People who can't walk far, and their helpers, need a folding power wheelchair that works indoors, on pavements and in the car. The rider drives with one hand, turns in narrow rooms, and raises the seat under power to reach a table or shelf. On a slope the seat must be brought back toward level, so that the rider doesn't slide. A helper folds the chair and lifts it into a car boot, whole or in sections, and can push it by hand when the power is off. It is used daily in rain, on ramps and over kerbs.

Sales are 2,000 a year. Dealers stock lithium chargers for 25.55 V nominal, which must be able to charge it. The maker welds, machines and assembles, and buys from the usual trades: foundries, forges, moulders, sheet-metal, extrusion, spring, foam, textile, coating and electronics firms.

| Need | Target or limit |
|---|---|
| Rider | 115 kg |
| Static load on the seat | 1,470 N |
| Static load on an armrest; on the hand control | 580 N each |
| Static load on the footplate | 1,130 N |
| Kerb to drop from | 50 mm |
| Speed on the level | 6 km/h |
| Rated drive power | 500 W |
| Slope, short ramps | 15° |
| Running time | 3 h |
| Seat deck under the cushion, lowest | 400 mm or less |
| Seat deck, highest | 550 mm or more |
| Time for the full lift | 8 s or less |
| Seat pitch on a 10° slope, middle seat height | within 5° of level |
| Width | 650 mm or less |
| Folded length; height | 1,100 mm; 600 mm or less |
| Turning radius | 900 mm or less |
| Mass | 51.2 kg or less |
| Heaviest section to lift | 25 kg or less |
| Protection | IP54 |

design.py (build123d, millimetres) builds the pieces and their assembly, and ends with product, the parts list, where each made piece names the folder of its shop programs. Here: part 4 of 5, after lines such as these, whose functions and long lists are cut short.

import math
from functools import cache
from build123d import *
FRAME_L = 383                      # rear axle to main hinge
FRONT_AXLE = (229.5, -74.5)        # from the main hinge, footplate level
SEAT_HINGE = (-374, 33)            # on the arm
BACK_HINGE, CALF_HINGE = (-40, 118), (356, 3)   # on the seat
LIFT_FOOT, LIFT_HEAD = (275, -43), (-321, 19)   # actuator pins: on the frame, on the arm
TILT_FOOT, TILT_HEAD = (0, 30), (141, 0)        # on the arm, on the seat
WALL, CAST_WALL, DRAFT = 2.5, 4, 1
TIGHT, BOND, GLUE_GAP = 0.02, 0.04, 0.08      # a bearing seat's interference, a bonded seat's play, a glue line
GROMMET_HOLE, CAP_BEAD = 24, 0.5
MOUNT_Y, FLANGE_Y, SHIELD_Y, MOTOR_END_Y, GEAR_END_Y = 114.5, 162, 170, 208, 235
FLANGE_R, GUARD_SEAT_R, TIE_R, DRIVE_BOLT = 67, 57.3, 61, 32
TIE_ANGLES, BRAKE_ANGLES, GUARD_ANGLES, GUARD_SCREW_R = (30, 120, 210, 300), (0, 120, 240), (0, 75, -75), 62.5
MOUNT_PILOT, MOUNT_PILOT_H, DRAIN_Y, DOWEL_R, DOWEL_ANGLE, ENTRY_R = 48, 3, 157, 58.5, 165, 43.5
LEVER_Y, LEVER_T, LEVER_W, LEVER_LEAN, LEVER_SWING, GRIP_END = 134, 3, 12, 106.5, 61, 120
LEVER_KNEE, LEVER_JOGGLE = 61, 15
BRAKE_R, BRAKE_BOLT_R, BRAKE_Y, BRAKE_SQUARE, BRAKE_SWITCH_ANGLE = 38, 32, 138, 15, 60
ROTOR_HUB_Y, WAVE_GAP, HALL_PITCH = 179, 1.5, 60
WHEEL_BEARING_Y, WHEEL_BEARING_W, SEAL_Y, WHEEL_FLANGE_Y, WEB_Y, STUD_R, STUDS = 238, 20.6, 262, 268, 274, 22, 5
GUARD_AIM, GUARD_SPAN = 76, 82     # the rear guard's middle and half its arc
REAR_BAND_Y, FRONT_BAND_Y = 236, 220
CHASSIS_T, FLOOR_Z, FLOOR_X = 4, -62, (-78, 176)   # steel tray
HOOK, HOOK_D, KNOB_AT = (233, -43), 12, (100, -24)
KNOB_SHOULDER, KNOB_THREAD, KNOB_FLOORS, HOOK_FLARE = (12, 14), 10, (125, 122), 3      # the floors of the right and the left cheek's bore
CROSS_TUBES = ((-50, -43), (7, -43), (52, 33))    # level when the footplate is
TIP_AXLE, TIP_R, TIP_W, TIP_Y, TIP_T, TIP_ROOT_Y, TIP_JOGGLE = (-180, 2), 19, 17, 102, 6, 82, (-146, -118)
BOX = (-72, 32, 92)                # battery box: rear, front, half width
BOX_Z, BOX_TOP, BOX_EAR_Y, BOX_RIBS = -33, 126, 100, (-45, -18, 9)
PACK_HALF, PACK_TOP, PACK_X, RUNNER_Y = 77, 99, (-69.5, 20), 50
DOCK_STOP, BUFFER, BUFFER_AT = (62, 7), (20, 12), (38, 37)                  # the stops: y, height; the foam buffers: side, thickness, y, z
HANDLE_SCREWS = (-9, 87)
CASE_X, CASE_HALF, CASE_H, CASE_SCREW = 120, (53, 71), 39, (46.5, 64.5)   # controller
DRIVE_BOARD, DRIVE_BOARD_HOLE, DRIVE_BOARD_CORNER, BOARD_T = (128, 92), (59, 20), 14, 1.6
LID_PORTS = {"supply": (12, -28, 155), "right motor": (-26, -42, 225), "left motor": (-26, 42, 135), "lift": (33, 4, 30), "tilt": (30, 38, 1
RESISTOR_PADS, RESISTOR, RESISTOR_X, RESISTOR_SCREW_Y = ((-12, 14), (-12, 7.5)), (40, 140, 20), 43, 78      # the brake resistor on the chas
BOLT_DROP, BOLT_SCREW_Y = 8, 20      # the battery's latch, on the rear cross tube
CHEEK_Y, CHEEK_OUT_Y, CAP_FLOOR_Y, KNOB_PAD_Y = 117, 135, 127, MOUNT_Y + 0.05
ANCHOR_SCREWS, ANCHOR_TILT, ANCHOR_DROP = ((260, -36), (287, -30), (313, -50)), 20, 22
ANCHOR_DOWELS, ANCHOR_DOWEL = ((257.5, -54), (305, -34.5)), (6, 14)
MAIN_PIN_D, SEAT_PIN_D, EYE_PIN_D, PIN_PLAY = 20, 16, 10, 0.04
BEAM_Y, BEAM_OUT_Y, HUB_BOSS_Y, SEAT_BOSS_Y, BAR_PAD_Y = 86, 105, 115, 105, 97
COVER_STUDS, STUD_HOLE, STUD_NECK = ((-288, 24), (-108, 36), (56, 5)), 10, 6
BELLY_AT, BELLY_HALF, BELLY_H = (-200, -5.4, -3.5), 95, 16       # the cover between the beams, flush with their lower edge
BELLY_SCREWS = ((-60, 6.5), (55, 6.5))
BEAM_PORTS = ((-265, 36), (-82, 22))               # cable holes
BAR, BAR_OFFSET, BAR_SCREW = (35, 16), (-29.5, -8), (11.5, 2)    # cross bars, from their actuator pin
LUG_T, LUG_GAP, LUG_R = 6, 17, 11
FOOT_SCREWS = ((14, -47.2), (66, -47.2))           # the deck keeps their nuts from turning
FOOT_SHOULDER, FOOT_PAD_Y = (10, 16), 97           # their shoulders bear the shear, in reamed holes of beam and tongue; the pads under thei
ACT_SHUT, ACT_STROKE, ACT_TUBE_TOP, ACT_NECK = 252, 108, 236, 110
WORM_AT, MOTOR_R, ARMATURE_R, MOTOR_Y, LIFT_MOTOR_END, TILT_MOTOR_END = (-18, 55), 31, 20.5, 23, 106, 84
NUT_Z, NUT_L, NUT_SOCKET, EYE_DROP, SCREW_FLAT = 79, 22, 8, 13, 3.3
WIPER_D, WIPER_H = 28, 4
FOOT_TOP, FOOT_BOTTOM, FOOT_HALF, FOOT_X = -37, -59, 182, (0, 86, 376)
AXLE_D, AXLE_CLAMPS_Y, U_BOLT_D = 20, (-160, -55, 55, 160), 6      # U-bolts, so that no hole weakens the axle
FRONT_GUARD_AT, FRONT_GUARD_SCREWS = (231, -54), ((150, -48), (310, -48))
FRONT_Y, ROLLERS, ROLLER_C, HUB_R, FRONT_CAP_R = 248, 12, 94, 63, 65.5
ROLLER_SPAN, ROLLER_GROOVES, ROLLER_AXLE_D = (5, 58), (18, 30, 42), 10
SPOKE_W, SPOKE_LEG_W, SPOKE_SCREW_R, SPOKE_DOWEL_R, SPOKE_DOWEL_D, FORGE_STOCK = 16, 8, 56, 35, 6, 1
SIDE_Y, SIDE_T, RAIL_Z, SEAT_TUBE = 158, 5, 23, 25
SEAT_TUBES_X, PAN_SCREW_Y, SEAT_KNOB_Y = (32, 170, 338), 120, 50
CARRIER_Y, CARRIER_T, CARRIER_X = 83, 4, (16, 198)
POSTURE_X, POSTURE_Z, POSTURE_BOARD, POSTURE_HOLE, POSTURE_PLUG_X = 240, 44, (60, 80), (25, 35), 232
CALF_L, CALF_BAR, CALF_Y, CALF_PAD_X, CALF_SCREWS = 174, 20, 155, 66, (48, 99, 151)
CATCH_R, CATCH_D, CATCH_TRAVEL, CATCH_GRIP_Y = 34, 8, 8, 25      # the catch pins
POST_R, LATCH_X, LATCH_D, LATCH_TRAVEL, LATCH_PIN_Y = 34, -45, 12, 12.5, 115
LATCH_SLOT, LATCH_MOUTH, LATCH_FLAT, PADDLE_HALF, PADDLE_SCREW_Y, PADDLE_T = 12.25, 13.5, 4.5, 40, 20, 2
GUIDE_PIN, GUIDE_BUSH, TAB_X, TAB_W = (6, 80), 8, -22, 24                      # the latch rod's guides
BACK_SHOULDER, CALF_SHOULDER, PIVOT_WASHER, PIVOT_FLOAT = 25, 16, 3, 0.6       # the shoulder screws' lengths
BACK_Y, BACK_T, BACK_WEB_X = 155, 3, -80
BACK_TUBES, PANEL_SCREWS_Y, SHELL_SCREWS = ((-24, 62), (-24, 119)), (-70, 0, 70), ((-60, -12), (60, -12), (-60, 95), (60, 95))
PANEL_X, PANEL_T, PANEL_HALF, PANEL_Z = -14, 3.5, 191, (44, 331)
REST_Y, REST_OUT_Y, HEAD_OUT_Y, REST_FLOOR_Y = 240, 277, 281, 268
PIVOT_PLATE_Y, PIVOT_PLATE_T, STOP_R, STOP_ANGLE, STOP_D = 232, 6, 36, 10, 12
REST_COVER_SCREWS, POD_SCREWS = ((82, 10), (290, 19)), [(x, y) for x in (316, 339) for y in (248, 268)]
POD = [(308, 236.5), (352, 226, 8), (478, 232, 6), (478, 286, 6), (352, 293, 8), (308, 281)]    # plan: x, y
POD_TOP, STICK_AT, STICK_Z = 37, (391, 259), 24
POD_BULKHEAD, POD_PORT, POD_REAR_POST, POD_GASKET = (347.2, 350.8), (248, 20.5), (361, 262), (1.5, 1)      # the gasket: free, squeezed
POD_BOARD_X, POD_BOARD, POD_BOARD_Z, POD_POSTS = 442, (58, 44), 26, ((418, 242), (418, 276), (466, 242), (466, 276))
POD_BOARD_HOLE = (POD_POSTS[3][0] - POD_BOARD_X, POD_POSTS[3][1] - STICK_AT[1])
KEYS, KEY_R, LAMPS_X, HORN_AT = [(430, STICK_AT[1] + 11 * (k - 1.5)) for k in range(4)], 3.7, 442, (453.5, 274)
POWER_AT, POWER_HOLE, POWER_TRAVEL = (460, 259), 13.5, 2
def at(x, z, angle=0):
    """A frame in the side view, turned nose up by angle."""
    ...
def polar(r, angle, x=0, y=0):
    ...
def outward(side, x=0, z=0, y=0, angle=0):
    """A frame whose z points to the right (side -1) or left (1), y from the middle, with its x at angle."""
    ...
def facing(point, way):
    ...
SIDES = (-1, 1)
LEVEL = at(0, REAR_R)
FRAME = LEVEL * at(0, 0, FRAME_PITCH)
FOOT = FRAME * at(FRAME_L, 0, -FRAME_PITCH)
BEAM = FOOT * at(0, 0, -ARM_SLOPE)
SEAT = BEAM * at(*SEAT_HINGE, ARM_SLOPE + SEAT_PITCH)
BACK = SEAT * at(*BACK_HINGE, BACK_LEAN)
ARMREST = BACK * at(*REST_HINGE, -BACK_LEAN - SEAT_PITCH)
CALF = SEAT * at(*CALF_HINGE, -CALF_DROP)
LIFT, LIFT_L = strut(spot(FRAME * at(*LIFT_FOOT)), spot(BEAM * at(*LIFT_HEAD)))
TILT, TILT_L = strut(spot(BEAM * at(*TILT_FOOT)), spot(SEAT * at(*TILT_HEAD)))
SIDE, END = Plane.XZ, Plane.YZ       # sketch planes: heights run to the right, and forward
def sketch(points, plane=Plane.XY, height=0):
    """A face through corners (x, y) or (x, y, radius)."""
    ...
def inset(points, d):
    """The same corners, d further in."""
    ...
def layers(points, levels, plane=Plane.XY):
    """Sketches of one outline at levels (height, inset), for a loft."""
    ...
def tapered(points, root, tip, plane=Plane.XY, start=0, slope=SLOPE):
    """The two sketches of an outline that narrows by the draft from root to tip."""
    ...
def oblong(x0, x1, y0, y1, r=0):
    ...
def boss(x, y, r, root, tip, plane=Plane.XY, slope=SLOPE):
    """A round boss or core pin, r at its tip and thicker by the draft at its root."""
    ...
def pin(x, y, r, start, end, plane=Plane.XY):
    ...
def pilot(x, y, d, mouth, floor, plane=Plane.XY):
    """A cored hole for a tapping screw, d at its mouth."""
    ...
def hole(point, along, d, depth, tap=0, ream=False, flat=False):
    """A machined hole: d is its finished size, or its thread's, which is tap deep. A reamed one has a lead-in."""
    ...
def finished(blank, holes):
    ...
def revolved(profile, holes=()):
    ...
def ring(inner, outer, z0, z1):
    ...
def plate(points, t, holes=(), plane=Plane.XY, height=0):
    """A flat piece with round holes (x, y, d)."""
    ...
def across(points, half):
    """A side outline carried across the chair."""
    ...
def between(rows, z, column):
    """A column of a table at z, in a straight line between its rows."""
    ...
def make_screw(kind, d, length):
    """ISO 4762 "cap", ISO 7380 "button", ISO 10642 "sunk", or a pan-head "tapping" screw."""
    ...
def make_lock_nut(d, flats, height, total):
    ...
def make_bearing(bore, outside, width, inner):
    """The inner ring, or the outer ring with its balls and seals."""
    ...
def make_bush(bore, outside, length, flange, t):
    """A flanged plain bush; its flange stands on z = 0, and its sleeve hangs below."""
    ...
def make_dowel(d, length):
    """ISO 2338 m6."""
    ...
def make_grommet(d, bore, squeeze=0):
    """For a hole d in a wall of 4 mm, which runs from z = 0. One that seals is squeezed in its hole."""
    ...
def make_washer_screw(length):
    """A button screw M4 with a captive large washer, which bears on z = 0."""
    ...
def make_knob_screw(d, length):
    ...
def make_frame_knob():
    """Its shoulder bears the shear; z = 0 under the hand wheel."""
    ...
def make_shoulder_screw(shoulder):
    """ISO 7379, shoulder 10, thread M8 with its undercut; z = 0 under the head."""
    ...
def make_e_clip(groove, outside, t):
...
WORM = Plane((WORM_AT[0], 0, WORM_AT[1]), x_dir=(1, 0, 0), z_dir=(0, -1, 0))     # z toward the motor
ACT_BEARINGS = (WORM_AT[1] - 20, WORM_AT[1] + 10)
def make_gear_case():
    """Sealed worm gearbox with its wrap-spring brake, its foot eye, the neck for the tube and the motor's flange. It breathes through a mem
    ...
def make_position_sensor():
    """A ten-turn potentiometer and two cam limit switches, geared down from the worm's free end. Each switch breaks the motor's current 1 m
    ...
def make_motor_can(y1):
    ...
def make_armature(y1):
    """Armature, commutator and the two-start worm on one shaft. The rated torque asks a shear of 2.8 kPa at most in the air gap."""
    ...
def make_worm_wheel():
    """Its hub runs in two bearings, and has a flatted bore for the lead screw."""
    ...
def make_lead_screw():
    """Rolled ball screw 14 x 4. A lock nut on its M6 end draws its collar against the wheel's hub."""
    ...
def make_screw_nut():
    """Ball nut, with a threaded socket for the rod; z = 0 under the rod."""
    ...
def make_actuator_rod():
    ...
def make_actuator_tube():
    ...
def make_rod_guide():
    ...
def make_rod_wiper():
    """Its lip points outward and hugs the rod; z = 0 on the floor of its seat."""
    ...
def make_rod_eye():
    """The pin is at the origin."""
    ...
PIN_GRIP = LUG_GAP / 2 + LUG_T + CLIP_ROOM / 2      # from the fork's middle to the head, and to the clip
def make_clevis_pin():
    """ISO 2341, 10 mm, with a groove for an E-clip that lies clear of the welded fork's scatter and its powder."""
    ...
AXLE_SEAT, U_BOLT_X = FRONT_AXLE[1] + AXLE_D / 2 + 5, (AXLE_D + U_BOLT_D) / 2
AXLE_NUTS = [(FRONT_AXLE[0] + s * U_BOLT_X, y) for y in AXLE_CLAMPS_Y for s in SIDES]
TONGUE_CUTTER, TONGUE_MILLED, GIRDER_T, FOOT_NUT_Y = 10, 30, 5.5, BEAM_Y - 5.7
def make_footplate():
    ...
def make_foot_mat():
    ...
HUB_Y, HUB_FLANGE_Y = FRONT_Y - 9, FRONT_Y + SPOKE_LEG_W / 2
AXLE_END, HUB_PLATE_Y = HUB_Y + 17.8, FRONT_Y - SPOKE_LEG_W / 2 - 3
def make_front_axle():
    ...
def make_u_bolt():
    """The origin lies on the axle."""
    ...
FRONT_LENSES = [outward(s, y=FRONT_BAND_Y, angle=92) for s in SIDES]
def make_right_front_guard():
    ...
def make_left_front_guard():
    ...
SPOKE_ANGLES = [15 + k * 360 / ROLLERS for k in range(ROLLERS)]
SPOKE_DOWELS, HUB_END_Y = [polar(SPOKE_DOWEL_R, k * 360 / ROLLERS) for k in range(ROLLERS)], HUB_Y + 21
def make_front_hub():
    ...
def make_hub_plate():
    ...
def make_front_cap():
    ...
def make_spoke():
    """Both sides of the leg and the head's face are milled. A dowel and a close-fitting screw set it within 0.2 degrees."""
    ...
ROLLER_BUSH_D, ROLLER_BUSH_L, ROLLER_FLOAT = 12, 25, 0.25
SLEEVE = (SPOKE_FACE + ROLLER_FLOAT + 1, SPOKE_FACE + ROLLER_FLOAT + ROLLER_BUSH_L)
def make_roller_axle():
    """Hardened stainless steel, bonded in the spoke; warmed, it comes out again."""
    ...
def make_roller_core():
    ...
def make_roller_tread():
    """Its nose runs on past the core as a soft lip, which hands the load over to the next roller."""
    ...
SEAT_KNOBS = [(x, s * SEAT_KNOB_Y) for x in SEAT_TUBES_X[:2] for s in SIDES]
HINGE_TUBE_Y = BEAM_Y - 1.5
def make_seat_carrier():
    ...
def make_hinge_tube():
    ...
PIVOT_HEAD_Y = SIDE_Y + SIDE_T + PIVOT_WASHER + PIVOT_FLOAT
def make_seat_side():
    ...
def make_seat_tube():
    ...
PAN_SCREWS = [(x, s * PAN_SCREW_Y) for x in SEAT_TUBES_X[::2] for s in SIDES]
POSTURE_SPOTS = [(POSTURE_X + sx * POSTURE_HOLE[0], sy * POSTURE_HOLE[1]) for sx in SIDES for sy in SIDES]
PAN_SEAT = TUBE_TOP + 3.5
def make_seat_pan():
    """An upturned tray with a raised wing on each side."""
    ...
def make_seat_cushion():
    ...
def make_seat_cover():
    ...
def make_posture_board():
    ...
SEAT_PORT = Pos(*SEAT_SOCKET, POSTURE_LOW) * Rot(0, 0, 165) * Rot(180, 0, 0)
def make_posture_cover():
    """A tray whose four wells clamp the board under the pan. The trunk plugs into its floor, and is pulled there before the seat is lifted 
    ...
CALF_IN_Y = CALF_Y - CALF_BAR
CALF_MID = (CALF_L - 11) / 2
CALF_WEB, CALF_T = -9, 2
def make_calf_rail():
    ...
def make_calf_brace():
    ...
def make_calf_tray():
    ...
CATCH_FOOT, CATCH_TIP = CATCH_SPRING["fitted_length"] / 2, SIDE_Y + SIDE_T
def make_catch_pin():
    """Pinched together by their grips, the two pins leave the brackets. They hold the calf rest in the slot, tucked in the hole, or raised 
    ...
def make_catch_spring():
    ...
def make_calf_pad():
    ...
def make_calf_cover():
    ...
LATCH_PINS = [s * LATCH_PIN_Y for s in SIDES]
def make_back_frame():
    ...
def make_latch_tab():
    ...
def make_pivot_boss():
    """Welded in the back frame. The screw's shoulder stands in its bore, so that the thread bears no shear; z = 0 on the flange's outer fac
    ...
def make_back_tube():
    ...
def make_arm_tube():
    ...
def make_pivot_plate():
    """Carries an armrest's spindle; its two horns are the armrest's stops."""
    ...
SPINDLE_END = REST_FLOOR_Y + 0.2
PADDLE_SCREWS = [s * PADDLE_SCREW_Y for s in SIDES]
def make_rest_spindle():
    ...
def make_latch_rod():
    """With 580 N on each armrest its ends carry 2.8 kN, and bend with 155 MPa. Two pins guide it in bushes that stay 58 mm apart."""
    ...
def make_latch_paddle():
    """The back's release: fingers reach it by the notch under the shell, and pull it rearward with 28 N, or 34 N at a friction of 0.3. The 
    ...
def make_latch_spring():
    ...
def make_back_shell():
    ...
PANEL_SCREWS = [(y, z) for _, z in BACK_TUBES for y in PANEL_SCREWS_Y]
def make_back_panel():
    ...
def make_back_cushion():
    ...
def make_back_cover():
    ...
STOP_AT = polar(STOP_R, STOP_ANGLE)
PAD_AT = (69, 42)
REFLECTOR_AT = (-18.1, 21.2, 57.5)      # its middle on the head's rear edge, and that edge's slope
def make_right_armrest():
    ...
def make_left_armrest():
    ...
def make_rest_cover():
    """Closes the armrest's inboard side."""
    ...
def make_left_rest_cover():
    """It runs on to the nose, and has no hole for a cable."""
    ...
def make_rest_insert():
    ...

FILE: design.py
def make_reflector():
    """Wraps the head's rear corner: x along that edge, y outward from it, z outward from the insert's face."""
    with BuildPart() as reflector:
        loft(layers(oblong(-21, 21, -7.5, 2.4), ((-14, 0), (1, 0.3), (2, 1.2))), ruled=True)
        loft(tapered(oblong(-30, 30, -20, 0.15), -15, 0, slope=0.01), ruled=True, mode=Mode.SUBTRACT)
    return reflector.part


def make_arm_pad():
    with BuildPart() as pad:
        loft([sketch(oblong(1.5 + d, 279 - 2 * d, d - 18, 18 - d, 5), Plane((0, 0, z), x_dir=(1, 0, rise), z_dir=(-rise, 0, 1))) for z, rise, d in ((0, -0.0145, 0), (7.5, 0, 0.4), (10, 0, 2.5))], ruled=True)
    return pad.part


def right_hand(points):
    return [(x, -y, *r) for x, y, *r in points]


POD_PLAN, POD_RIM = right_hand(POD), POD_TOP - WALL
POD_BELLY = [(300, -1.2), (356, -6, 40), (490, 0.5), (490, 50), (300, 50)]
POD_ROOM = inset(right_hand([(POD_BULKHEAD[1] - WALL, POD[1][1]), *POD[2:4], (POD_BULKHEAD[1] - WALL, POD[4][1])]), WALL)
POD_LID = right_hand([*POD, *((x, y) for y, xs in ((REST_OUT_Y + 0.4, (308, 345.5)), (REST_Y - 0.4, (345.5, 308))) for x in xs)])      # two wings lie beside the armrest's nose
POD_SEATS = [(x, y, between(POD_BELLY[:2], x, 1) + 0.55) for x, y in POD_SCREWS]
POD_PORT_HOLE = [hole((POD_BULKHEAD[0] - 0.3, -POD_PORT[0], POD_PORT[1]), (1, 0, 0), STUD_HOLE, 6)]
LAMP_SLOT, WINDOW_T, HORN_SEAT = (2.5, 13), 2, 2.5
BOOT_Z, BOOT_H, BOOT_R = POD_TOP - STICK_Z, 17, 16


@cache
def cast_pod_case():
    """Its open rear bay is screwed under the armrest's nose, and drains. A bulkhead shuts the room in front of it, and ties the floor to the side walls."""
    edge, nose = POD_RIM - POD_GASKET[1], 0.45 / (REST_OUT_Y - 1.2 - REST_Y)
    bay = right_hand([(300, 241), (POD_BULKHEAD[0], 229.7), (POD_BULKHEAD[0], 289.1), (300, 276.2)])
    with BuildPart() as case:
        loft(tapered(POD_PLAN, edge, -8), ruled=True)
        with BuildPart(mode=Mode.SUBTRACT):
            loft(tapered(POD_ROOM, edge, -8), ruled=True)
            add(across(inset(POD_BELLY, WALL), 300), mode=Mode.INTERSECT)
        with BuildPart(mode=Mode.SUBTRACT):
            loft(tapered(bay, edge, -8), ruled=True)
            extrude(sketch([(-220, 1 - 20 * nose), (-300, 1 + 60 * nose), (-300, 50), (-220, 50)], END, 290), 70, dir=(1, 0, 0), mode=Mode.INTERSECT)
        add([*(boss(x, -y, 4.8, -8, POD_BOARD_Z) for x, y in POD_POSTS), boss(POD_REAR_POST[0], -POD_REAR_POST[1], 4.8, -8, POD_BOARD_Z + BOARD_T), boss(HORN_AT[0], -HORN_AT[1], 6, -8, HORN_SEAT)])
        add(across(POD_BELLY, 300), mode=Mode.INTERSECT)
        add([core for x, y, z in POD_SEATS for core in (boss(x, -y, 2.75, 3, z), boss(x, -y, 2.6, z - 2, z + 3, slope=1))], mode=Mode.SUBTRACT)
        add([core for x, y in (*POD_POSTS, POD_REAR_POST) for core in (boss(x, -y, 3.1, -8, POD_BOARD_Z - 2), pin(x, -y, 1.6, 20, 30))], mode=Mode.SUBTRACT)
        add([boss(HORN_AT[0], -HORN_AT[1], 2.5, -8, HORN_SEAT + 1), *(boss(342, -y, 1.5, -8, 3) for y in (235, 283))], mode=Mode.SUBTRACT)
    return case.part


def make_pod_case():
    return finished(cast_pod_case(), POD_PORT_HOLE)


def make_pod_gasket():
    with BuildPart() as gasket:
        add(plate(POD_LID, POD_GASKET[0]))
        extrude(sketch(POD_ROOM), POD_GASKET[0], dir=(0, 0, 1), mode=Mode.SUBTRACT)
    return gasket.part


def make_horn_membrane():
    """It lets the horn's sound out through the floor, and keeps water from coming in."""
    return revolved(oblong(0, 5, 0, 0.3))


@cache
def make_pod_lid():
    """Five posts set the gasket's squeeze."""
    posts = (*POD_POSTS, POD_REAR_POST)
    with BuildPart() as lid:
        loft(layers(POD_PLAN, ((POD_RIM, 0), (POD_TOP - 0.9, 0.05), (POD_TOP, 0.8))), ruled=True)
        extrude(sketch(POD_LID[-4:], height=30), 10, dir=(0, 0, 1), mode=Mode.SUBTRACT)
        add([boss(x, -y, 3, POD_RIM + 1, POD_BOARD_Z + BOARD_T) for x, y in posts])
        add([pin(STICK_AT[0], -STICK_AT[1], BOOT_R + 0.2, 30, 40), pin(POWER_AT[0], -POWER_AT[1], 6.1, 30, 40), *(pin(x, -y, KEY_R + 0.3, 30, 40) for x, y in KEYS),
             *(pilot(x, -y, 2.4, POD_BOARD_Z, POD_RIM + 0.8) for x, y in posts)], mode=Mode.SUBTRACT)
        extrude(sketch(oblong(LAMPS_X - LAMP_SLOT[0], LAMPS_X + LAMP_SLOT[0], -STICK_AT[1] - LAMP_SLOT[1], -STICK_AT[1] + LAMP_SLOT[1], 2), height=30), 10, mode=Mode.SUBTRACT)      # charge lamps
    return lid.part


def make_keypad():
    """Silicone mat with four keys and an opening for the lamps. Its skirt stands on the board and presses it against the lid, whose underside is z = 0."""
    plan, board = oblong(422.5, 448.5, -STICK_AT[1] - 21.8, -STICK_AT[1] + 21.8, 3), POD_BOARD_Z + BOARD_T - POD_RIM
    with BuildPart() as pad:
        loft(tapered(plan, board, 0.2), ruled=True)
        loft(tapered(plan, board, -1.4, start=1.3), ruled=True, mode=Mode.SUBTRACT)
        add([*(boss(x, -y, KEY_R, -0.5, WALL + 1.5) for x, y in KEYS), *(boss(x, -y, 1.6, -1, board + 2.7) for x, y in KEYS)])
        loft(tapered(oblong(LAMPS_X - 1.8, LAMPS_X + 1.8, -STICK_AT[1] - 12, -STICK_AT[1] + 12, 1.4), 1, -2), ruled=True, mode=Mode.SUBTRACT)
    return pad.part


def make_lamp_window():
    """It lies flush in the lid, over the charge lamps."""
    return plate(oblong(GLUE_GAP - LAMP_SLOT[0], LAMP_SLOT[0] - GLUE_GAP, GLUE_GAP - LAMP_SLOT[1], LAMP_SLOT[1] - GLUE_GAP, 2 - GLUE_GAP), WINDOW_T)


def make_joystick_board():
    return circuit_board(POD_BOARD, POD_BOARD_HOLE, [(POWER_AT[0] - POD_BOARD_X, STICK_AT[1] - POWER_AT[1], POWER_HOLE)])


def make_power_switch():
    """The latching on/off switch, which is the chair's stop; z = 0 on the lid."""
    return revolved([(0, -20), (5, -20), (5, -12), (6, -12), (6, 0), (7, 0), (7, 1), (6.2, 1.8), (4.55, 1.8), (4.55, -4), (3, -4), (3, -4.05 - 2 * POWER_TRAVEL), (0, -4.05 - 2 * POWER_TRAVEL)])


def make_power_button():
    return revolved([(0, -4 - POWER_TRAVEL), (2.95, -4 - POWER_TRAVEL), (2.95, POWER_TRAVEL - 4), (4.5, POWER_TRAVEL - 4), (4.5, 3.8, 0.8), (0, 3.8)])


def make_joystick_base():
    """Hall joystick, sold with its gaiter; the origin is the middle of its ball."""
    top = POD_RIM - STICK_Z
    with BuildPart() as base:
        extrude(sketch(oblong(-19, 19, -19, 19, 3), height=-16), 16 + top)
        add(pin(0, 0, BOOT_R, top, top + WALL))
        add([Solid.make_sphere(7.05), Solid.make_cone(3.1, 8.6, 20)], mode=Mode.SUBTRACT)
    return base.part


def make_joystick_stick():
    with BuildPart() as stick:
        Sphere(7)
        add(pin(0, 0, 3, 0, 46.5))
    return stick.part


def make_joystick_boot():
    z = BOOT_Z
    folds = [(BOOT_R, z), (12, z + 3.5), (BOOT_R, z + 7), (9, z + 11), (12.5, z + 14.5), (6, z + BOOT_H)]
    return revolved([*folds, (3, z + BOOT_H), (3, z + BOOT_H - 1.5), *((r - 2.2, h) for r, h in folds[-2::-1])])


def make_joystick_knob():
    return revolved([(0, 50), (23.6, 48, 9), (25, 30), (22.5, 30), (21.3, 45.7, 6.5), (5.4, 47, 1), (5, 37), (3.12, 37), (3.04, 46.5), (0, 46.5)])


# ================================================================ assembly
def pair(inner, t):
    """Places for a flat piece t thick on the right and on the left, inner from the middle."""
    return SIDE.offset(inner).location, SIDE.offset(-inner - t).location


def inward(side, x, z, y):
    """The place of a screw that is driven outward, its head y from the middle."""
    return facing((x, side * y, z), (0, -side, 0))


def named(name, *numbers):
    return [f"{name}-{n}" for n in numbers]


def run(name, count, group=0):
    """The copies of one group, where each group has count."""
    return named(name, *range(group * count + 1, (group + 1) * count + 1))


if __name__ == "__main__":
    DOWN = Rot(180, 0, 0)
    drives = [FRAME * outward(s, angle=GUARD_AIM) for s in SIDES]
    levers = [FRAME * outward(s, angle=LEVER_LEAN) for s in SIDES]
    hubs = [FOOT * outward(s, *FRONT_AXLE) for s in SIDES]
    spokes = [FOOT * Plane((FRONT_AXLE[0], s * FRONT_Y, FRONT_AXLE[1]), x_dir=(polar(1, a)[0], 0, polar(1, a)[1]), z_dir=(0, 1, 0)).location for s in SIDES for a in range(0, 360, 360 // ROLLERS)]
    rollers = [place * facing((0, ROLLER_C, 0), (1, 0, 0)) for place in spokes]
    actuators, lengths = (LIFT, TILT), (LIFT_L, TILT_L)
    rods = [place * Pos(0, 0, length - ACT_SHUT + NUT_Z + NUT_L) for place, length in zip(actuators, lengths)]
    eye_pins = [link * outward(-1, *point, angle=angle) for link, point, angle in ((FRAME, LIFT_FOOT, 200), (BEAM, LIFT_HEAD, -90), (BEAM, TILT_FOOT, 90), (SEAT, TILT_HEAD, 0))]
    bars = [BEAM * place * at(*BAR_OFFSET) for place in BAR_FRAMES]
    belly = BEAM * at(*BELLY_AT)
    controller = FRAME * Pos(CASE_X, 0, FLOOR_Z + CHASSIS_T)
    drive_board = controller * Pos(0, 0, BOARD_SEAT) * Rot(0, 0, 90)
    ports = {name: controller * Pos(x, y, CASE_H + 2) * Rot(0, 0, angle) for name, (x, y, angle) in LID_PORTS.items()}
    motor_ports, trunk_ports = (ports["right motor"], ports["left motor"]), (ports["trunk"], SEAT * SEAT_PORT)
    charge_nut = LEVEL * Plane((BULKHEAD_X + BULKHEAD_T / 2 + 0.03, 0, CHARGE_Z), x_dir=(0, 1, 0), z_dir=(-1, 0, 0)).location
    inlet = LEVEL * Plane((BULKHEAD_X - BULKHEAD_T / 2 - 0.03, 0, CHARGE_Z), x_dir=(0, 1, 0), z_dir=(-1, 0, 0)).location
    lean = BOX_LEAN / (BOX_SHOULDER - BOX_Z)
    buffers = [LEVEL * Plane((BOX[1] - WALL - lean * (BUFFER_AT[1] - BOX_Z + 0.5), s * BUFFER_AT[0], BUFFER_AT[1]), x_dir=(0, 1, 0), z_dir=(-1, 0, -lean)).location for s in SIDES]
    power = ARMREST * Pos(POWER_AT[0], -POWER_AT[1], POD_TOP)
    stick = ARMREST * Pos(STICK_AT[0], -STICK_AT[1], STICK_Z)
    pivots = [SEAT * outward(s, *point, PIVOT_HEAD_Y) for point in (BACK_HINGE, CALF_HINGE) for s in SIDES]
    catches = [CALF * outward(s, CATCH_R, angle=90) for s in SIDES]
    paddle = BACK * at(LATCH_X + LATCH_FLAT, 0)
    rim_x, rim_z = polar(1, REFLECTOR_AT[2])
    reflectors = [ARMREST * Plane((REFLECTOR_AT[0], s * HEAD_OUT_Y, REFLECTOR_AT[1]), x_dir=(-s * rim_x, 0, -s * rim_z), z_dir=(0, s, 0)).location for s in SIDES]

    def copies(piece, places):
        return [place * piece for place in places]

    def on(frames, *places):
        return [frame * place for frame in frames for place in places]

    def bearing(size, inner, places):
        return copies(make_bearing(*size, inner), places)

    b6001, b6002, b3204, b7201 = (12, 28, 8), (15, 32, 9), (20, 47, WHEEL_BEARING_W), (12, 32, 10)
    rotor_bearings = on(drives, Pos(0, 0, WAVE_Y + WAVE_GAP), Pos(0, 0, MOTOR_END_Y - 4))
    wheel_bearings = on(drives, Pos(0, 0, WHEEL_BEARING_Y))
    hub_bearings = on(hubs, Pos(0, 0, HUB_Y), Pos(0, 0, HUB_Y + 9))
    screw_bearings = on(actuators, *(Pos(0, 0, z) for z in ACT_BEARINGS))
    shaft_ends = [*(FRAME * outward(s, FRAME_L, 0, CAP_FLOOR_Y) for s in SIDES), *(BEAM * outward(s, *SEAT_HINGE, SEAT_BOSS_Y) for s in SIDES), *on(hubs, Pos(0, 0, HUB_Y + 18)), *(ARMREST * outward(s, y=SPINDLE_END) for s in SIDES)]

    assembly = Compound(children=[
        FRAME * make_chassis(),  # Chassis-1
        *copies(make_cross_tube(), [LEVEL * at(*p) for p in CROSS_TUBES]),  # Cross tube
        FRAME * make_right_tip_arm(),  # Right anti-tip arm-1
        FRAME * make_left_tip_arm(),  # Left anti-tip arm-1
        FRAME * outward(-1, *TIP_AXLE) * make_tip_bar(),  # Anti-tip bar-1
        *copies(make_tip_roller(), [FRAME * outward(s, *TIP_AXLE, TIP_Y - 0.5 - TIP_W / 2) for s in SIDES]),  # Anti-tip roller
        *copies(make_screw("button", 6, 16), [FRAME * outward(s, *TIP_AXLE, TIP_Y + TIP_T) for s in SIDES]),  # Anti-tip screw

        *copies(make_drive_mount(), drives),  # Drive mount
        *copies(make_motor_housing(), drives),  # Motor housing
        *copies(make_gear_housing(), drives),  # Gear housing
        *copies(make_stator(), drives),  # Stator
        *copies(make_hall_board(), drives),  # Hall sensors
        *copies(make_rotor(), drives),  # Rotor
        *copies(make_rotor_shaft(), drives),  # Rotor shaft
        *bearing(b6001, True, rotor_bearings),  # Rotor bearing inner
        *bearing(b6001, False, rotor_bearings),  # Rotor bearing outer
        *copies(make_wave_washer(), on(drives, Pos(0, 0, WAVE_Y))),  # Wave washer
        *copies(make_reducer_ring(), drives),  # Reducer ring
        *copies(make_reducer_sun(), drives),  # Reducer sun
        *copies(make_reducer_carrier(), drives),  # Reducer carrier
        *copies(make_brake_magnet(), drives),  # Brake magnet
        *copies(make_brake_switch(), on(drives, Rot(0, 0, BRAKE_SWITCH_ANGLE))),  # Brake switch
        *copies(make_brake_hub(), drives),  # Brake hub
        *copies(make_brake_disc(), drives),  # Brake disc
        *copies(make_brake_cam(), levers),  # Brake cam
        *copies(make_brake_lever(), levers),  # Brake lever
        *copies(make_lever_grip(), on(levers, Pos(0, 0, LEVER_Y + LEVER_JOGGLE + LEVER_T / 2))),  # Lever grip
        *copies(make_washer_screw(8), on(levers, Pos(0, 0, LEVER_Y) * DOWN)),  # Lever screw
        *copies(make_grommet(GROMMET_HOLE, 19), [*on(drives, Pos(0, 0, MOUNT_Y)), *(BEAM * outward(1, *p, BEAM_Y) for p in BEAM_PORTS)]),  # Grommet
        *copies(make_dowel(4, 10), on(drives, Pos(*polar(DOWEL_R, DOWEL_ANGLE), SHIELD_Y - 5))),  # Drive dowel
        *copies(make_screw("cap", 4, 30), on(drives, *(Pos(*polar(BRAKE_BOLT_R, a), BRAKE_Y + 4) * DOWN for a in BRAKE_ANGLES))),  # Brake screw
        *copies(make_screw("cap", 5, 50), on(drives, *(Pos(*polar(TIE_R, a), TIE_SEAT_Y) for a in TIE_ANGLES))),  # Tie screw
        *copies(make_screw("cap", 8, 20), on(drives, *(Pos(x, y, MOUNT_Y - CHASSIS_T) * DOWN for x, y in DRIVE_BOLTS))),  # Drive screw
        *copies(make_wheel_shaft(), drives),  # Wheel shaft
        *bearing(b3204, True, wheel_bearings),  # Wheel bearing inner
        *bearing(b3204, False, wheel_bearings),  # Wheel bearing outer
        *copies(make_shaft_seal(), drives),  # Shaft seal
        *copies(make_circlip(9.5, 12.5, WHEEL_BEARING_Y - 1.2, 1.2), drives),  # Circlip
        *copies(make_circlip(20.5, CLIP_GROOVE_R, BEARING_END_Y, 1.75), drives),  # Bearing circlip
        *copies(make_rim(), drives),  # Rim
        *copies(make_tyre(), drives),  # Tyre
        *copies(make_screw("button", 6, 10), on(drives, *(Pos(x, y, WEB_Y + 4) for x, y in STUD_SPOTS))),  # Wheel screw
        *copies(make_rear_cap(), drives),  # Rear cap
        *copies(make_rear_guard(), drives),  # Rear guard
        *copies(make_screw("button", 4, 10), on(drives, *(Pos(*polar(GUARD_SCREW_R, a), FLANGE_Y - WALL) * DOWN for a in GUARD_ANGLES))),  # Guard screw
        *copies(make_lens(), [*on(drives, Pos(0, 0, REAR_BAND_Y)), *on([FOOT * at(*FRONT_GUARD_AT)], *FRONT_LENSES)]),  # Lens
        LEVEL * make_battery_box(),  # Battery box-1
        *copies(make_screw("tapping", 4.2, 9.5), [LEVEL * Pos(x, y, BOX_Z + 3) for x, y in BOX_EARS]),  # Box screw
        LEVEL * make_charge_hood(),  # Charge hood-1
        inlet * make_charge_socket(),  # Charge socket-1
        inlet * make_charge_cap(),  # Charge cap-1
        LEVEL * make_bolt_housing(),  # Battery latch-1
        LEVEL * make_battery_bolt(),  # Battery bolt-1
        *copies(make_screw("tapping", 4.2, 9.5), [LEVEL * facing((BOLT_SEAT[0] - 3, s * BOLT_SCREW_Y, BOLT_SEAT[1]), (-1, 0, 0)) for s in SIDES]),  # Latch screw
        LEVEL * make_dock_plug(),  # Dock plug-1
        *copies(make_battery_buffer(), buffers),  # Battery buffer
        LEVEL * make_battery_case(),  # Battery case-1
        LEVEL * make_battery_socket(),  # Battery socket-1
        LEVEL * make_cell_pack(),  # Cell pack-1
        LEVEL * make_battery_monitor(),  # Battery monitor-1
        LEVEL * make_battery_lid(),  # Battery lid-1
        LEVEL * make_battery_handle(),  # Battery handle-1
        *copies(make_screw("tapping", 2.9, 9.5), [*(LEVEL * facing((PACK_X[0] - 3, y, z), (-1, 0, 0)) for y, z in PACK_SCREWS), *(LEVEL * facing((PACK_X[0], 0, z), (1, 0, 0)) for z in HANDLE_SCREWS)]),  # Battery screw
        controller * make_controller_case(),  # Controller case-1
        drive_board * make_drive_board(),  # Drive board-1
        *copies(make_screw("cap", 3, 6), [controller * Pos(x, y, BOARD_SEAT + BOARD_T) for x, y in DRIVE_BOARD_SPOTS]),  # Board screw
        controller * Pos(0, 0, CASE_RIM) * make_controller_gasket(),  # Controller gasket-1
        controller * Pos(0, 0, CASE_H) * make_controller_lid(),  # Controller lid-1
        ports["supply"] * make_panel_socket(*kind("supply")),  # Supply socket-1
        ports["supply"] * Pos(0, 0, -2) * make_socket_nut(25),  # Supply nut-1
        ports["supply"] * make_angle_plug(*kind("supply")),  # Supply plug-1
        *copies(make_panel_socket(*kind("motor")), motor_ports),  # Motor socket
        *copies(make_socket_nut(20), on(motor_ports, Pos(0, 0, -2))),  # Motor nut
        *copies(make_angle_plug(*kind("motor")), motor_ports),  # Motor plug
        ports["lift"] * make_panel_socket(*kind("lift")),  # Lift socket-1
        ports["lift"] * make_angle_plug(*kind("lift")),  # Lift plug-1
        ports["tilt"] * make_panel_socket(*kind("tilt")),  # Tilt socket-1
        ports["tilt"] * make_angle_plug(*kind("tilt")),  # Tilt plug-1
        ports["resistor"] * make_panel_socket(*kind("resistor")),  # Resistor socket-1
        ports["resistor"] * make_angle_plug(*kind("resistor")),  # Resistor plug-1
        FRAME * Pos(RESISTOR_X, 0, FLOOR_Z + CHASSIS_T) * make_brake_resistor(),  # Brake resistor-1
        *copies(make_screw("button", 4, 6), [FRAME * Pos(x, y, FLOOR_Z + CHASSIS_T + 1.5) for x, y in RESISTOR_SCREWS]),  # Resistor screw
        *copies(make_socket_nut(16), on((ports["lift"], ports["tilt"], ports["resistor"]), Pos(0, 0, -2))),  # Actuator nut
        *copies(make_panel_socket(*kind("trunk")), trunk_ports),  # Trunk socket
        *copies(make_angle_plug(*kind("trunk")), trunk_ports),  # Trunk plug
        *copies(make_socket_nut(12), [*on(trunk_ports, Pos(0, 0, -2)), charge_nut, power * Pos(0, 0, -WALL) * Rot(0, 0, 30)]),  # Socket nut
        *copies(make_screw("cap", 4, 45), [controller * Pos(x - CASE_X, y, CASE_H + 2) for x, y in CASE_SCREWS]),  # Controller screw
        FRAME * make_right_cheek(),  # Right cheek-1
        FRAME * make_left_cheek(),  # Left cheek-1
        *copies(make_hook_pin(), [FRAME * outward(s, *HOOK) for s in SIDES]),  # Hook pin
        *copies(make_hook_cap(), [FRAME * outward(s, *HOOK) for s in SIDES]),  # Hook cap
        *copies(make_frame_knob(), [FRAME * inward(-1, *KNOB_AT, MOUNT_Y - CHASSIS_T), FRAME * inward(1, *KNOB_AT, KNOB_FLOORS[1] - KNOB_SHOULDER[1])]),  # Frame knob
        FRAME * ANCHOR * at(0, -ANCHOR_DROP) * make_anchor_tube(),  # Anchor tube-1
        FRAME * Pos(0, ANCHOR_T - CHEEK_Y, 0) * make_anchor_plate(),  # Anchor plate-1
        FRAME * Pos(0, CHEEK_Y - ANCHOR_T, 0) * make_left_anchor_plate(),  # Left anchor plate-1
        *copies(make_dowel(*ANCHOR_DOWEL), [FRAME * outward(s, x, z, CHEEK_Y - ANCHOR_T) for s in SIDES for x, z in ANCHOR_DOWELS]),  # Anchor dowel
        *copies(make_foot_lug(), on([FRAME * ANCHOR], *pair(LUG_GAP / 2, LUG_T))),  # Anchor lug
        *copies(make_screw("cap", 8, 16), [FRAME * inward(s, x, z, CHEEK_Y - ANCHOR_T) for s in SIDES for x, z in ANCHOR_SCREWS]),  # Anchor screw
        FRAME * outward(-1, FRAME_L) * make_main_pin(),  # Main pin-1
        *copies(make_hinge_cap(), [FRAME * outward(s, FRAME_L) for s in SIDES]),  # Hinge cap
        *copies(ring(4.2, 12, 0, 2), shaft_ends),  # End washer
        *copies(make_screw("button", 8, 16), on(shaft_ends, Pos(0, 0, 2))),  # End screw
        BEAM * make_right_beam(),  # Right beam-1
        BEAM * make_left_beam(),  # Left beam-1
        *copies(make_bush(MAIN_PIN_D, MAIN_PIN_D + 3, 21.5, 30, 1.5), [BEAM * outward(s, y=HUB_BOSS_Y) for s in SIDES]),  # Main bush
        *copies(make_cross_bar(), bars),  # Cross bar
        *copies(make_bar_lug(), on([BEAM * place for place in BAR_FRAMES], *pair(LUG_GAP / 2, LUG_T))),  # Bar lug
        *copies(make_bar_sleeve(), [BEAM * outward(s, x, z, BEAM_Y) for s in SIDES for x, z in BAR_SPOTS]),  # Bar sleeve
        *copies(make_screw("cap", 6, 30), [BEAM * outward(s, x, z, BAR_PAD_Y) for s in SIDES for x, z in BAR_SPOTS]),  # Bar screw
        bars[0] * Pos(0, 0, -BAR[1] / 2) * make_head_plate(),  # Head plate-1
        *copies(make_screw("button", 5, 10), [bars[0] * Pos(HEAD_SCREW[0], s * HEAD_SCREW[1], -BAR[1] / 2 - 2) * DOWN for s in SIDES]),  # Head screw
        BEAM * outward(-1, *SEAT_HINGE) * make_seat_pin(),  # Seat pin-1
        BEAM * make_right_cover(),  # Right arm cover-1
        BEAM * make_left_cover(),  # Left arm cover-1
        *copies(make_grommet(STUD_HOLE, STUD_NECK), [BEAM * inward(s, x, z, WEB_OUT_Y) for s in SIDES for x, z in COVER_STUDS]),  # Cover grommet
        *copies(make_cover_stud(), [BEAM * inward(s, x, z, STUD_Y) for s in SIDES for x, z in COVER_STUDS]),  # Cover stud
        belly * make_belly_cover(),  # Belly cover-1
        *copies(make_screw("tapping", 2.9, 13), [belly * outward(s, x, z, WEB_OUT_Y) for s in SIDES for x, z in BELLY_SCREWS]),  # Belly screw
        LIFT * make_gear_case(),  # Gear case-1
        LIFT * WORM.location * make_position_sensor(),  # Position sensor-1
        LIFT * WORM.location * make_motor_can(LIFT_MOTOR_END),  # Motor can-1
        LIFT * WORM.location * make_armature(LIFT_MOTOR_END),  # Armature-1
        LIFT * make_worm_wheel(),  # Worm wheel-1
        TILT * make_gear_case(),  # Tilt gear case-1
        TILT * WORM.location * make_position_sensor(),  # Tilt position sensor-1
        TILT * WORM.location * make_motor_can(TILT_MOTOR_END),  # Tilt motor can-1
        TILT * WORM.location * make_armature(TILT_MOTOR_END),  # Tilt armature-1
        TILT * make_worm_wheel(),  # Tilt worm wheel-1
        *bearing(b7201, True, screw_bearings),  # Screw bearing inner
        *bearing(b7201, False, screw_bearings),  # Screw bearing outer
        *copies(make_lead_screw(), actuators),  # Lead screw
        *copies(make_lock_nut(6, 10, 5.2, 7), on(actuators, Pos(0, 0, ACT_BEARINGS[0]) * DOWN)),  # Lead screw lock nut
        *copies(make_screw_nut(), rods),  # Screw nut
        *copies(make_actuator_rod(), rods),  # Actuator rod
        *copies(make_rod_eye(), [place * Pos(0, 0, length) for place, length in zip(actuators, lengths)]),  # Rod eye
        *copies(make_actuator_tube(), actuators),  # Actuator tube
        *copies(make_rod_guide(), actuators),  # Rod guide
        *copies(make_rod_wiper(), on(actuators, Pos(0, 0, ACT_TUBE_TOP - WIPER_H))),  # Rod wiper
        *copies(make_clevis_pin(), eye_pins),  # Clevis pin
        *copies(make_e_clip(8, 16, 1), on(eye_pins, Pos(0, 0, -PIN_GRIP - 1.03))),  # Pin clip
        FOOT * make_footplate(),  # Footplate-1
        FOOT * Pos(0, 0, FOOT_TOP) * make_foot_mat(),  # Foot mat-1
        *copies(make_shoulder_screw(FOOT_SHOULDER[1]), [FOOT * outward(s, x, z, FOOT_PAD_Y) for s in SIDES for x, z in FOOT_SCREWS]),  # Foot screw
        *copies(make_lock_nut(8, 13, 6.8, 9.2), [FOOT * outward(-s, x, z, -FOOT_NUT_Y) for s in SIDES for x, z in FOOT_SCREWS]),  # Foot nut
        FOOT * outward(-1, *FRONT_AXLE, angle=90) * make_front_axle(),  # Front axle-1
        *copies(make_u_bolt(), [FOOT * Pos(FRONT_AXLE[0], y, FRONT_AXLE[1]) for y in AXLE_CLAMPS_Y]),  # Axle bolt
        *copies(make_lock_nut(6, 10, 5.2, 7), [FOOT * Pos(x, y, AXLE_SEAT) for x, y in AXLE_NUTS]),  # Axle nut
        FOOT * at(*FRONT_GUARD_AT) * make_right_front_guard(),  # Right front guard-1
        FOOT * at(*FRONT_GUARD_AT) * make_left_front_guard(),  # Left front guard-1
        *copies(make_screw("tapping", 4.2, 9.5), [FOOT * outward(s, x, z, FOOT_HALF + WALL) for s in SIDES for x, z in FRONT_GUARD_SCREWS]),  # Front guard screw
        *copies(make_front_hub(), hubs),  # Front hub
        *bearing(b6002, True, hub_bearings),  # Hub bearing inner
        *bearing(b6002, False, hub_bearings),  # Hub bearing outer
        *copies(make_hub_plate(), on(hubs, Pos(0, 0, HUB_PLATE_Y))),  # Hub plate
        *copies(make_dowel(SPOKE_DOWEL_D, 18), on(hubs, *(Pos(*p, HUB_PLATE_Y) for p in SPOKE_DOWELS))),  # Spoke dowel
        *copies(make_screw("button", 5, 20), on(hubs, *(Pos(*polar(SPOKE_SCREW_R, a), HUB_PLATE_Y) * DOWN for a in SPOKE_ANGLES))),  # Spoke screw
        *copies(make_front_cap(), hubs),  # Front cap
        *copies(make_spoke(), spokes),  # Spoke
        *copies(make_roller_axle(), rollers),  # Roller axle
        *copies(make_roller_core(), rollers),  # Roller core
        *copies(make_bush(ROLLER_AXLE_D, ROLLER_BUSH_D, ROLLER_BUSH_L, 18, 1), on(rollers, Pos(0, 0, SLEEVE[0]) * DOWN)),  # Roller bush
        *copies(make_roller_tread(), rollers),  # Roller tread
        SEAT * make_seat_carrier(),  # Seat carrier-1
        SEAT * outward(-1) * make_hinge_tube(),  # Hinge tube-1
        *copies(make_bush(SEAT_PIN_D, SEAT_PIN_D + 2, 17, 24, 1), [SEAT * outward(s, y=HINGE_TUBE_Y) for s in SIDES]),  # Seat bush
        *copies(make_seat_lug(), on([SEAT * at(*TILT_HEAD)], *pair(LUG_GAP / 2, LUG_T))),  # Seat lug
        *copies(make_knob_screw(6, 30), [SEAT * Pos(x, y, RAIL_Z - CARRIER_T) * DOWN for x, y in SEAT_KNOBS]),  # Seat knob
        *copies(make_seat_side(), on([SEAT], *pair(SIDE_Y, SIDE_T))),  # Seat side
        *copies(make_seat_tube(), [SEAT * at(x, RAIL_Z + SEAT_TUBE / 2) for x in SEAT_TUBES_X]),  # Seat tube
        SEAT * make_seat_pan(),  # Seat pan-1
        *copies(make_screw("button", 4, 30), [SEAT * Pos(x, y, PAN_SEAT) for x, y in PAN_SCREWS]),  # Pan screw
        SEAT * make_seat_cushion(),  # Seat cushion-1
        SEAT * make_seat_cover(),  # Seat cover-1
        SEAT * Pos(POSTURE_X, 0, POSTURE_Z) * DOWN * make_posture_board(),  # Posture board-1
        SEAT * make_posture_cover(),  # Posture cover-1
        *copies(make_screw("tapping", 2.9, 9.5), [SEAT * Pos(x, y, POSTURE_Z - BOARD_T - 2) * DOWN for x, y in POSTURE_SPOTS]),  # Posture screw
        *copies(make_shoulder_screw(BACK_SHOULDER), pivots[:2]),  # Back pivot screw
        *copies(make_shoulder_screw(CALF_SHOULDER), pivots[2:]),  # Calf pivot screw
        *copies(ring(5.25, 10, 0, PIVOT_WASHER), on(pivots[::2], *(Pos(0, 0, y - PIVOT_HEAD_Y) for y in (BACK_Y, SIDE_Y + SIDE_T)))),  # Pivot washer
        *copies(make_calf_rail(), [CALF * Plane((CALF_MID, s * (CALF_Y - CALF_BAR / 2), 0), x_dir=(0, 0, s), z_dir=(0, s, 0)).location for s in SIDES]),  # Calf rail
        CALF * make_calf_brace(),  # Calf brace-1
        CALF * make_calf_tray(),  # Calf tray-1
        CALF * make_calf_pad(),  # Calf pad-1
        CALF * make_calf_cover(),  # Calf cover-1
        *copies(make_catch_pin(), catches),  # Catch pin
        *copies(make_dowel(4, 30), [CALF * Pos(CATCH_R, s * CATCH_GRIP_Y, CALF_WEB - 1) for s in SIDES]),  # Catch grip
        CALF * outward(1, CATCH_R, y=-CATCH_FOOT) * make_catch_spring(),  # Catch spring-1
        *copies(make_screw("button", 5, 12), [CALF * inward(s, CALF_SCREWS[0], 0, CALF_IN_Y - CALF_T) for s in SIDES]),  # Brace screw
        *copies(make_screw("button", 5, 30), [CALF * outward(s, x, 0, CALF_Y) for s in SIDES for x in CALF_SCREWS[1:]]),  # Tray screw
        *copies(make_lock_nut(5, 8, 4.7, 6), [CALF * inward(s, x, 0, CALF_IN_Y - CALF_T) for s in SIDES for x in CALF_SCREWS[1:]]),  # Tray nut
        BACK * make_back_frame(),  # Back frame-1
        *copies(make_pivot_boss(), [BACK * outward(s, y=BACK_Y) for s in SIDES]),  # Pivot boss
        BACK * at(*BACK_TUBES[0]) * make_back_tube(),  # Back tube-1
        BACK * at(*BACK_TUBES[1]) * make_arm_tube(),  # Armrest tube-1
        *copies(make_pivot_plate(), on([ARMREST], *pair(PIVOT_PLATE_Y, PIVOT_PLATE_T))),  # Pivot plate
        *copies(make_rest_spindle(), [ARMREST * outward(s) for s in SIDES]),  # Armrest spindle
        BACK * outward(-1, LATCH_X) * make_latch_rod(),  # Latch rod-1

        paddle * make_latch_paddle(),  # Latch paddle-1
        *copies(make_screw("button", 5, 12), [paddle * facing((PADDLE_T, y, 0), (1, 0, 0)) for y in PADDLE_SCREWS]),  # Paddle screw
        *copies(make_latch_tab(), [BACK * Pos(TAB_X, y, 0) * END.location for y in LATCH_PINS]),  # Latch tab
        *copies(make_bush(GUIDE_PIN[0] + 0.1, GUIDE_BUSH, 4, 12, 1), [BACK * facing((x, y, 0), (s, 0, 0)) for x, s in ((BACK_WEB_X + BACK_T, 1), (TAB_X, -1)) for y in LATCH_PINS]),  # Latch bush
        *copies(make_dowel(*GUIDE_PIN), [BACK * facing((BACK_WEB_X - 2, y, 0), (1, 0, 0)) for y in LATCH_PINS]),  # Latch guide pin
        *copies(make_latch_spring(), [BACK * facing((BACK_WEB_X + BACK_T + 1, y, 0), (1, 0, 0)) for y in LATCH_PINS]),  # Latch spring
        BACK * make_back_shell(),  # Back shell-1
        *copies(make_screw("tapping", 4.2, 13), [BACK * facing((BACK_WEB_X + BACK_T, y, z), (1, 0, 0)) for y, z in SHELL_SCREWS]),  # Shell screw
        BACK * make_back_panel(),  # Back panel-1
        *copies(make_washer_screw(25), [BACK * facing((PANEL_X + PANEL_T, y, z), (1, 0, 0)) for y, z in PANEL_SCREWS]),  # Panel screw
        BACK * make_back_cushion(),  # Back cushion-1
        BACK * make_back_cover(),  # Back cover-1
        ARMREST * make_right_armrest(),  # Right armrest-1
        ARMREST * make_left_armrest(),  # Left armrest-1
        *copies(make_bush(20, 23, 26.8, 30, 1.8), [ARMREST * inward(s, 0, 0, REST_Y) for s in SIDES]),  # Armrest bush
        *copies(make_dowel(STOP_D, 35), [ARMREST * outward(s, *STOP_AT, REST_Y - 7) for s in SIDES]),  # Stop pin
        ARMREST * pair(REST_Y - 1.5, 1.5)[0] * make_rest_cover(),  # Armrest cover-1
        ARMREST * pair(REST_Y - 1.5, 1.5)[1] * make_left_rest_cover(),  # Left armrest cover-1
        *copies(make_screw("tapping", 2.9, 9.5), [ARMREST * inward(s, x, z, REST_Y - 1.5) for s in SIDES for x, z in REST_COVER_SCREWS]),  # Armrest screw
        *copies(make_rest_insert(), on([ARMREST], *pair(HEAD_OUT_Y - 2, 2))),  # Armrest insert
        *copies(make_reflector(), reflectors),  # Reflector
        *copies(make_arm_pad(), [ARMREST * Pos(PAD_AT[0], s * (REST_Y + REST_OUT_Y) / 2, PAD_AT[1]) for s in SIDES]),  # Arm pad
        ARMREST * make_pod_case(),  # Pod case-1
        ARMREST * facing((sum(POD_BULKHEAD) / 2 - CAST_WALL / 2, -POD_PORT[0], POD_PORT[1]), (1, 0, 0)) * make_grommet(STUD_HOLE, 4.8, 0.4),  # Pod grommet-1
        ARMREST * Pos(HORN_AT[0], -HORN_AT[1], HORN_SEAT) * make_horn_membrane(),  # Horn membrane-1
        ARMREST * Pos(0, 0, POD_RIM - POD_GASKET[1]) * make_pod_gasket(),  # Pod gasket-1
        ARMREST * make_pod_lid(),  # Pod lid-1
        ARMREST * Pos(0, 0, POD_RIM) * make_keypad(),  # Keypad-1
        power * make_power_switch(),  # Power switch-1
        power * make_power_button(),  # Power button-1
        ARMREST * Pos(LAMPS_X, -STICK_AT[1], POD_TOP - WINDOW_T) * make_lamp_window(),  # Lamp window-1
        ARMREST * Pos(POD_BOARD_X, -STICK_AT[1], POD_BOARD_Z) * make_joystick_board(),  # Joystick board-1
        *copies(make_screw("tapping", 2.9, 9.5), [ARMREST * Pos(x, -y, POD_BOARD_Z - 2) * DOWN for x, y in (*POD_POSTS, POD_REAR_POST)]),  # Pod lid screw
        *copies(make_screw("sunk", 5, 12), [ARMREST * Pos(x, -y, z) * DOWN for x, y, z in POD_SEATS]),  # Pod screw
        stick * make_joystick_base(),  # Joystick base-1
        stick * make_joystick_stick(),  # Joystick stick-1
        stick * make_joystick_boot(),  # Joystick boot-1
        stick * make_joystick_knob(),  # Joystick knob-1
    ])

    # ============================================================ pieces
    BLACK, GREY, DARK, SILVER, RED = "#1b1b1c paint", "#58595b plastic", "#3a3a3c plastic", "#e4e4e6 paint", "#d8261c plastic"
    A380, S355, C45, SHAFT, ALU, ASA, V0 = "aluminium A380", "structural steel S355", "steel C45", "hardened shaft steel", "aluminium 5052-H32", "ASA", "PC-ABS V0"
    MADE = {
        ("mild steel S235", BLACK): ("Chassis", "Seat carrier"),
        (S355, BLACK): ("Right anti-tip arm", "Left anti-tip arm", "Back frame", "Cross tube", "Anchor tube", "Anchor plate", "Left anchor plate", "Anchor lug", "Cross bar", "Bar lug", "Hinge tube", "Seat lug", "Seat side", "Seat tube", "Back tube", "Armrest tube", "Latch tab", "Pivot boss", "Pivot plate", "Armrest spindle"),
        (S355, "zinc steel"): ("Brake lever", "Latch paddle"),
        (C45, "zinc steel"): ("Wheel shaft", "Hook pin", "Front axle", "Latch rod", "Catch pin"),
        (C45, "blackened steel"): ("Rotor shaft",),
        ("alloy steel 42CrMo4", BLACK): ("Spoke",),
        (SHAFT, "blackened steel"): ("Main pin", "Seat pin"),
        ("stainless steel 420", "steel"): ("Roller axle",),
        ("stainless steel 304", "chrome"): ("Actuator rod",),
        ("spring steel", "blackened steel"): ("Latch spring", "Catch spring"),
        (A380, BLACK): ("Drive mount", "Gear housing", "Right cheek", "Left cheek", "Right beam", "Left beam", "Footplate", "Front hub", "Roller core", "Rim"),
        (A380, "aluminium"): ("Motor housing", "Controller case"),
        (A380, "#3a3a3c paint"): ("Pod case",),
        (A380, SILVER): ("Right armrest", "Left armrest"),
        ("aluminium 6061-T6", BLACK): ("Calf rail",),
        ("aluminium 6061-T6", "#1b1b1c aluminium"): ("Actuator tube",),
        ("aluminium 6061-T6", "#77787a aluminium"): ("Anti-tip bar",),
        (ALU, "aluminium"): ("Controller lid", "Head plate", "Hub plate"),
        (ALU, "#3c3c3e paint"): ("Calf brace", "Calf tray"),
        (ASA, "#727375 plastic"): ("Rear cap", "Front cap"),
        (ASA, GREY): ("Back shell",),
        (ASA, DARK): ("Rear guard", "Right front guard", "Left front guard", "Charge hood", "Seat pan", "Pod lid", "Joystick knob", "Armrest insert", "Posture cover"),
        (ASA, "#232324 plastic"): ("Right arm cover", "Left arm cover", "Belly cover"),
        ("TPU", "#232324 plastic"): ("Hinge cap", "Hook cap"),
        (ASA, "#e4e4e6 plastic"): ("Armrest cover", "Left armrest cover"),
        (V0, DARK): ("Battery box", "Battery case", "Battery lid", "Battery handle"),
        ("PA6-GF30", DARK): ("Back panel",),
        ("acrylic", RED): ("Lens", "Reflector"),
        ("acrylic", "clear"): ("Lamp window",),
        ("acetal (POM)", "black plastic"): ("Rod guide",),
        ("TPU", "#454547 rubber"): ("Roller tread", "Foot mat"),
        ("TPE", "#f2cf1d plastic"): ("Lever grip",),
        ("rubber NR", "#3a3a3c rubber"): ("Anti-tip roller",),
        ("silicone", "#2c2c2e rubber"): ("Keypad",),
        ("foam", "#474749 rubber"): ("Seat cushion", "Back cushion", "Calf pad", "Arm pad", "Controller gasket", "Pod gasket", "Battery buffer"),
        ("fabric", "#474749 rubber"): ("Seat cover", "Back cover", "Calf cover"),
        ("FR4", "green plastic"): ("Drive board", "Posture board", "Joystick board"),
    }
    STANDARD = {
        "ISO4762 M3x6": ("Board screw",), "ISO4762 M4x30": ("Brake screw",), "ISO4762 M4x45": ("Controller screw",), "ISO4762 M5x50": ("Tie screw",), "ISO4762 M6x30": ("Bar screw",),
        "ISO4762 M8x16": ("Anchor screw",), "ISO4762 M8x20": ("Drive screw",),
        "ISO7380 M4x6": ("Resistor screw",), "ISO7380 M4x10": ("Guard screw",), "ISO7380 M4x30": ("Pan screw",), "ISO7380 M5x10": ("Head screw",), "ISO7380 M5x12": ("Brace screw", "Paddle screw"), "ISO7380 M5x20": ("Spoke screw",), "ISO7380 M5x30": ("Tray screw",),
        "ISO7380 M6x10": ("Wheel screw",), "ISO7380 M6x16": ("Anti-tip screw",), "ISO7380 M8x16": ("End screw",),
        "TAPPING 2.9x9.5": ("Battery screw", "Posture screw", "Armrest screw", "Pod lid screw"), "TAPPING 4.2x9.5": ("Box screw", "Latch screw", "Front guard screw"), "ISO10642 M5x12": ("Pod screw",),
        "TAPPING 4.2x13": ("Shell screw",), "TAPPING 2.9x13": ("Belly screw",),
        "ISO7040 M5": ("Tray nut",), "ISO7040 M6": ("Lead screw lock nut", "Axle nut"), "ISO7040 M8": ("Foot nut",), "DIN6799 8": ("Pin clip",),
        "ISO2338 4x30": ("Catch grip",), "ISO2338 6x80": ("Latch guide pin",), "ISO2338 4x10": ("Drive dowel",), "ISO2338 12x35": ("Stop pin",), "ISO2338 6x18": ("Spoke dowel",), "ISO2338 6x14": ("Anchor dowel",),
        **{f"BEARING {number}": (f"{use} bearing inner", f"{use} bearing outer") for use, number in (("Rotor", 6001), ("Hub", 6002))},
    }

    def unit(name, finish, material, **parts):
        return {part.replace("_", " "): {"bought": name, "finish": finish, "material": material, "grams": grams} for part, grams in parts.items()}

    def thread(d, pitch, z0, z1, male=True, x=0):
        return [{"male": male, "d": d, "pitch": pitch, "from": [x, 0, z0], "to": [x, 0, z1]}]

    pieces = {
        **{name: {"folder": name.lower().replace(" ", "_").replace("-", "_"), "material": material, "finish": finish} for (material, finish), names in MADE.items() for name in names},
        **{name: {"bought": size} for size, names in STANDARD.items() for name in names},
        **unit("frameless brushless motor 24 V 250 W, 2900 rpm, 0.82 N m, with Hall sensors", "copper", "steel", Stator=780, Hall_sensors=6, Rotor=260),
        **unit("planetary reducer 23:1, 100 mm, 50 N m", "steel", "steel", Reducer_ring=620, Reducer_sun=8, Reducer_carrier=470),
        **unit("spring-applied brake 24 V 10 W, 3 N m, 76 x 30, enclosed to IP65, with friction plate, release cam and release switch", "blackened steel", "steel", Brake_magnet=620, Brake_disc=20, Brake_cam=24, Brake_switch=3),
        **unit("wave washer 21 x 27 x 0.3 for a 6001 bearing, 3 mm free", "blackened steel", "spring steel", Wave_washer=0.5),
        **unit("square brake hub 15 mm, bore 12 with flat", "steel", "steel", Brake_hub=6),
        **unit("double-row angular contact bearing 3204 2RS, 20 x 47 x 20.6", "steel", "steel", Wheel_bearing_inner=50, Wheel_bearing_outer=110),
        **unit("worm gearbox 13:1, IP54, vented, with brush motor 62 x 83, 24 V 140 W for 10% of the time, 4000 rpm, 0.33 N m, wrap-spring brake, potentiometer and two limit switches, the upper one set to 77 mm of travel", "#1b1b1c paint", "steel",
               Gear_case=360, Position_sensor=20, Motor_can=600, Armature=480, Worm_wheel=55),
        **unit("worm gearbox 13:1, IP54, vented, with brush motor 62 x 61, 24 V 85 W for 10% of the time, 4000 rpm, 0.2 N m, wrap-spring brake, potentiometer and two limit switches", "#1b1b1c paint", "steel",
               Tilt_gear_case=360, Tilt_position_sensor=20, Tilt_motor_can=440, Tilt_armature=320, Tilt_worm_wheel=55),
        **unit("rolled ball screw 14 x 4 with round nut, 6 kN dynamic, 12 kN static", "steel", "steel", Lead_screw=170, Screw_nut=70),
        **unit("rod wiper 22 x 28 x 4 NBR", "black rubber", "rubber NBR", Rod_wiper=1),
        **unit("angular contact bearing 7201 B, 12 x 32 x 10", "steel", "steel", Screw_bearing_inner=10, Screw_bearing_outer=26),
        **unit("rod eye 10 mm, M19x1", "blackened steel", "steel", Rod_eye=60),
        **unit("solid tyre 10 x 2.25", "#4a4a4c rubber", "rubber", Tyre=1050),
        **unit("shaft seal 25 x 47 x 5 NBR", "black rubber", "rubber NBR", Shaft_seal=8),
        **unit("circlip DIN 471 20 x 1.2", "blackened steel", "spring steel", Circlip=2),
        **unit("circlip DIN 472 47 x 1.75", "blackened steel", "spring steel", Bearing_circlip=7),
        **unit("button screw M4 x 8 with captive washer 12 x 1", "zinc steel", "steel", Lever_screw=2),
        **unit("large washer ISO 7093 M8", "zinc steel", "steel", End_washer=6),
        **unit("hardened dowel sleeve 8 x 6.3 x 12", "blackened steel", "steel", Bar_sleeve=2),
        **unit("U-bolt M6 for a 20 mm bar", "zinc steel", "steel", Axle_bolt=20),
        **unit("flanged self-lubricating polymer bush 10 x 12 x 25", "#d9cf7a plastic", "acetal (POM)", Roller_bush=1.4),
        **unit("clevis pin ISO 2341 10 x 35, grooved", "zinc steel", "steel", Clevis_pin=28),
        **unit("nylon washer 10.5 x 20 x 3", "black plastic", "PA6", Pivot_washer=0.8),
        **unit("shoulder screw ISO 7379 10 x 25, M8", "blackened steel", "steel", Back_pivot_screw=29),
        **unit("shoulder screw ISO 7379 10 x 16, M8", "blackened steel", "steel", Calf_pivot_screw=24, Foot_screw=24),
        **unit("button screw M4 x 25 with captive washer 12 x 1", "zinc steel", "steel", Panel_screw=3),
        **unit("open grommet for a 24 mm hole in 4 mm plate", "black rubber", "rubber EPDM", Grommet=2),
        **unit("grommet, bore 6, for a 10 mm hole in 4 mm plate", "black rubber", "rubber EPDM", Cover_grommet=0.5),
        **unit("sealing grommet for a 5 mm cable and a 10 mm hole in 4 mm plate", "black rubber", "rubber EPDM", Pod_grommet=0.6),
        **unit("self-adhesive acoustic membrane of polyurethane film, 10 mm, IP67", "black plastic", "TPU", Horn_membrane=0.05),
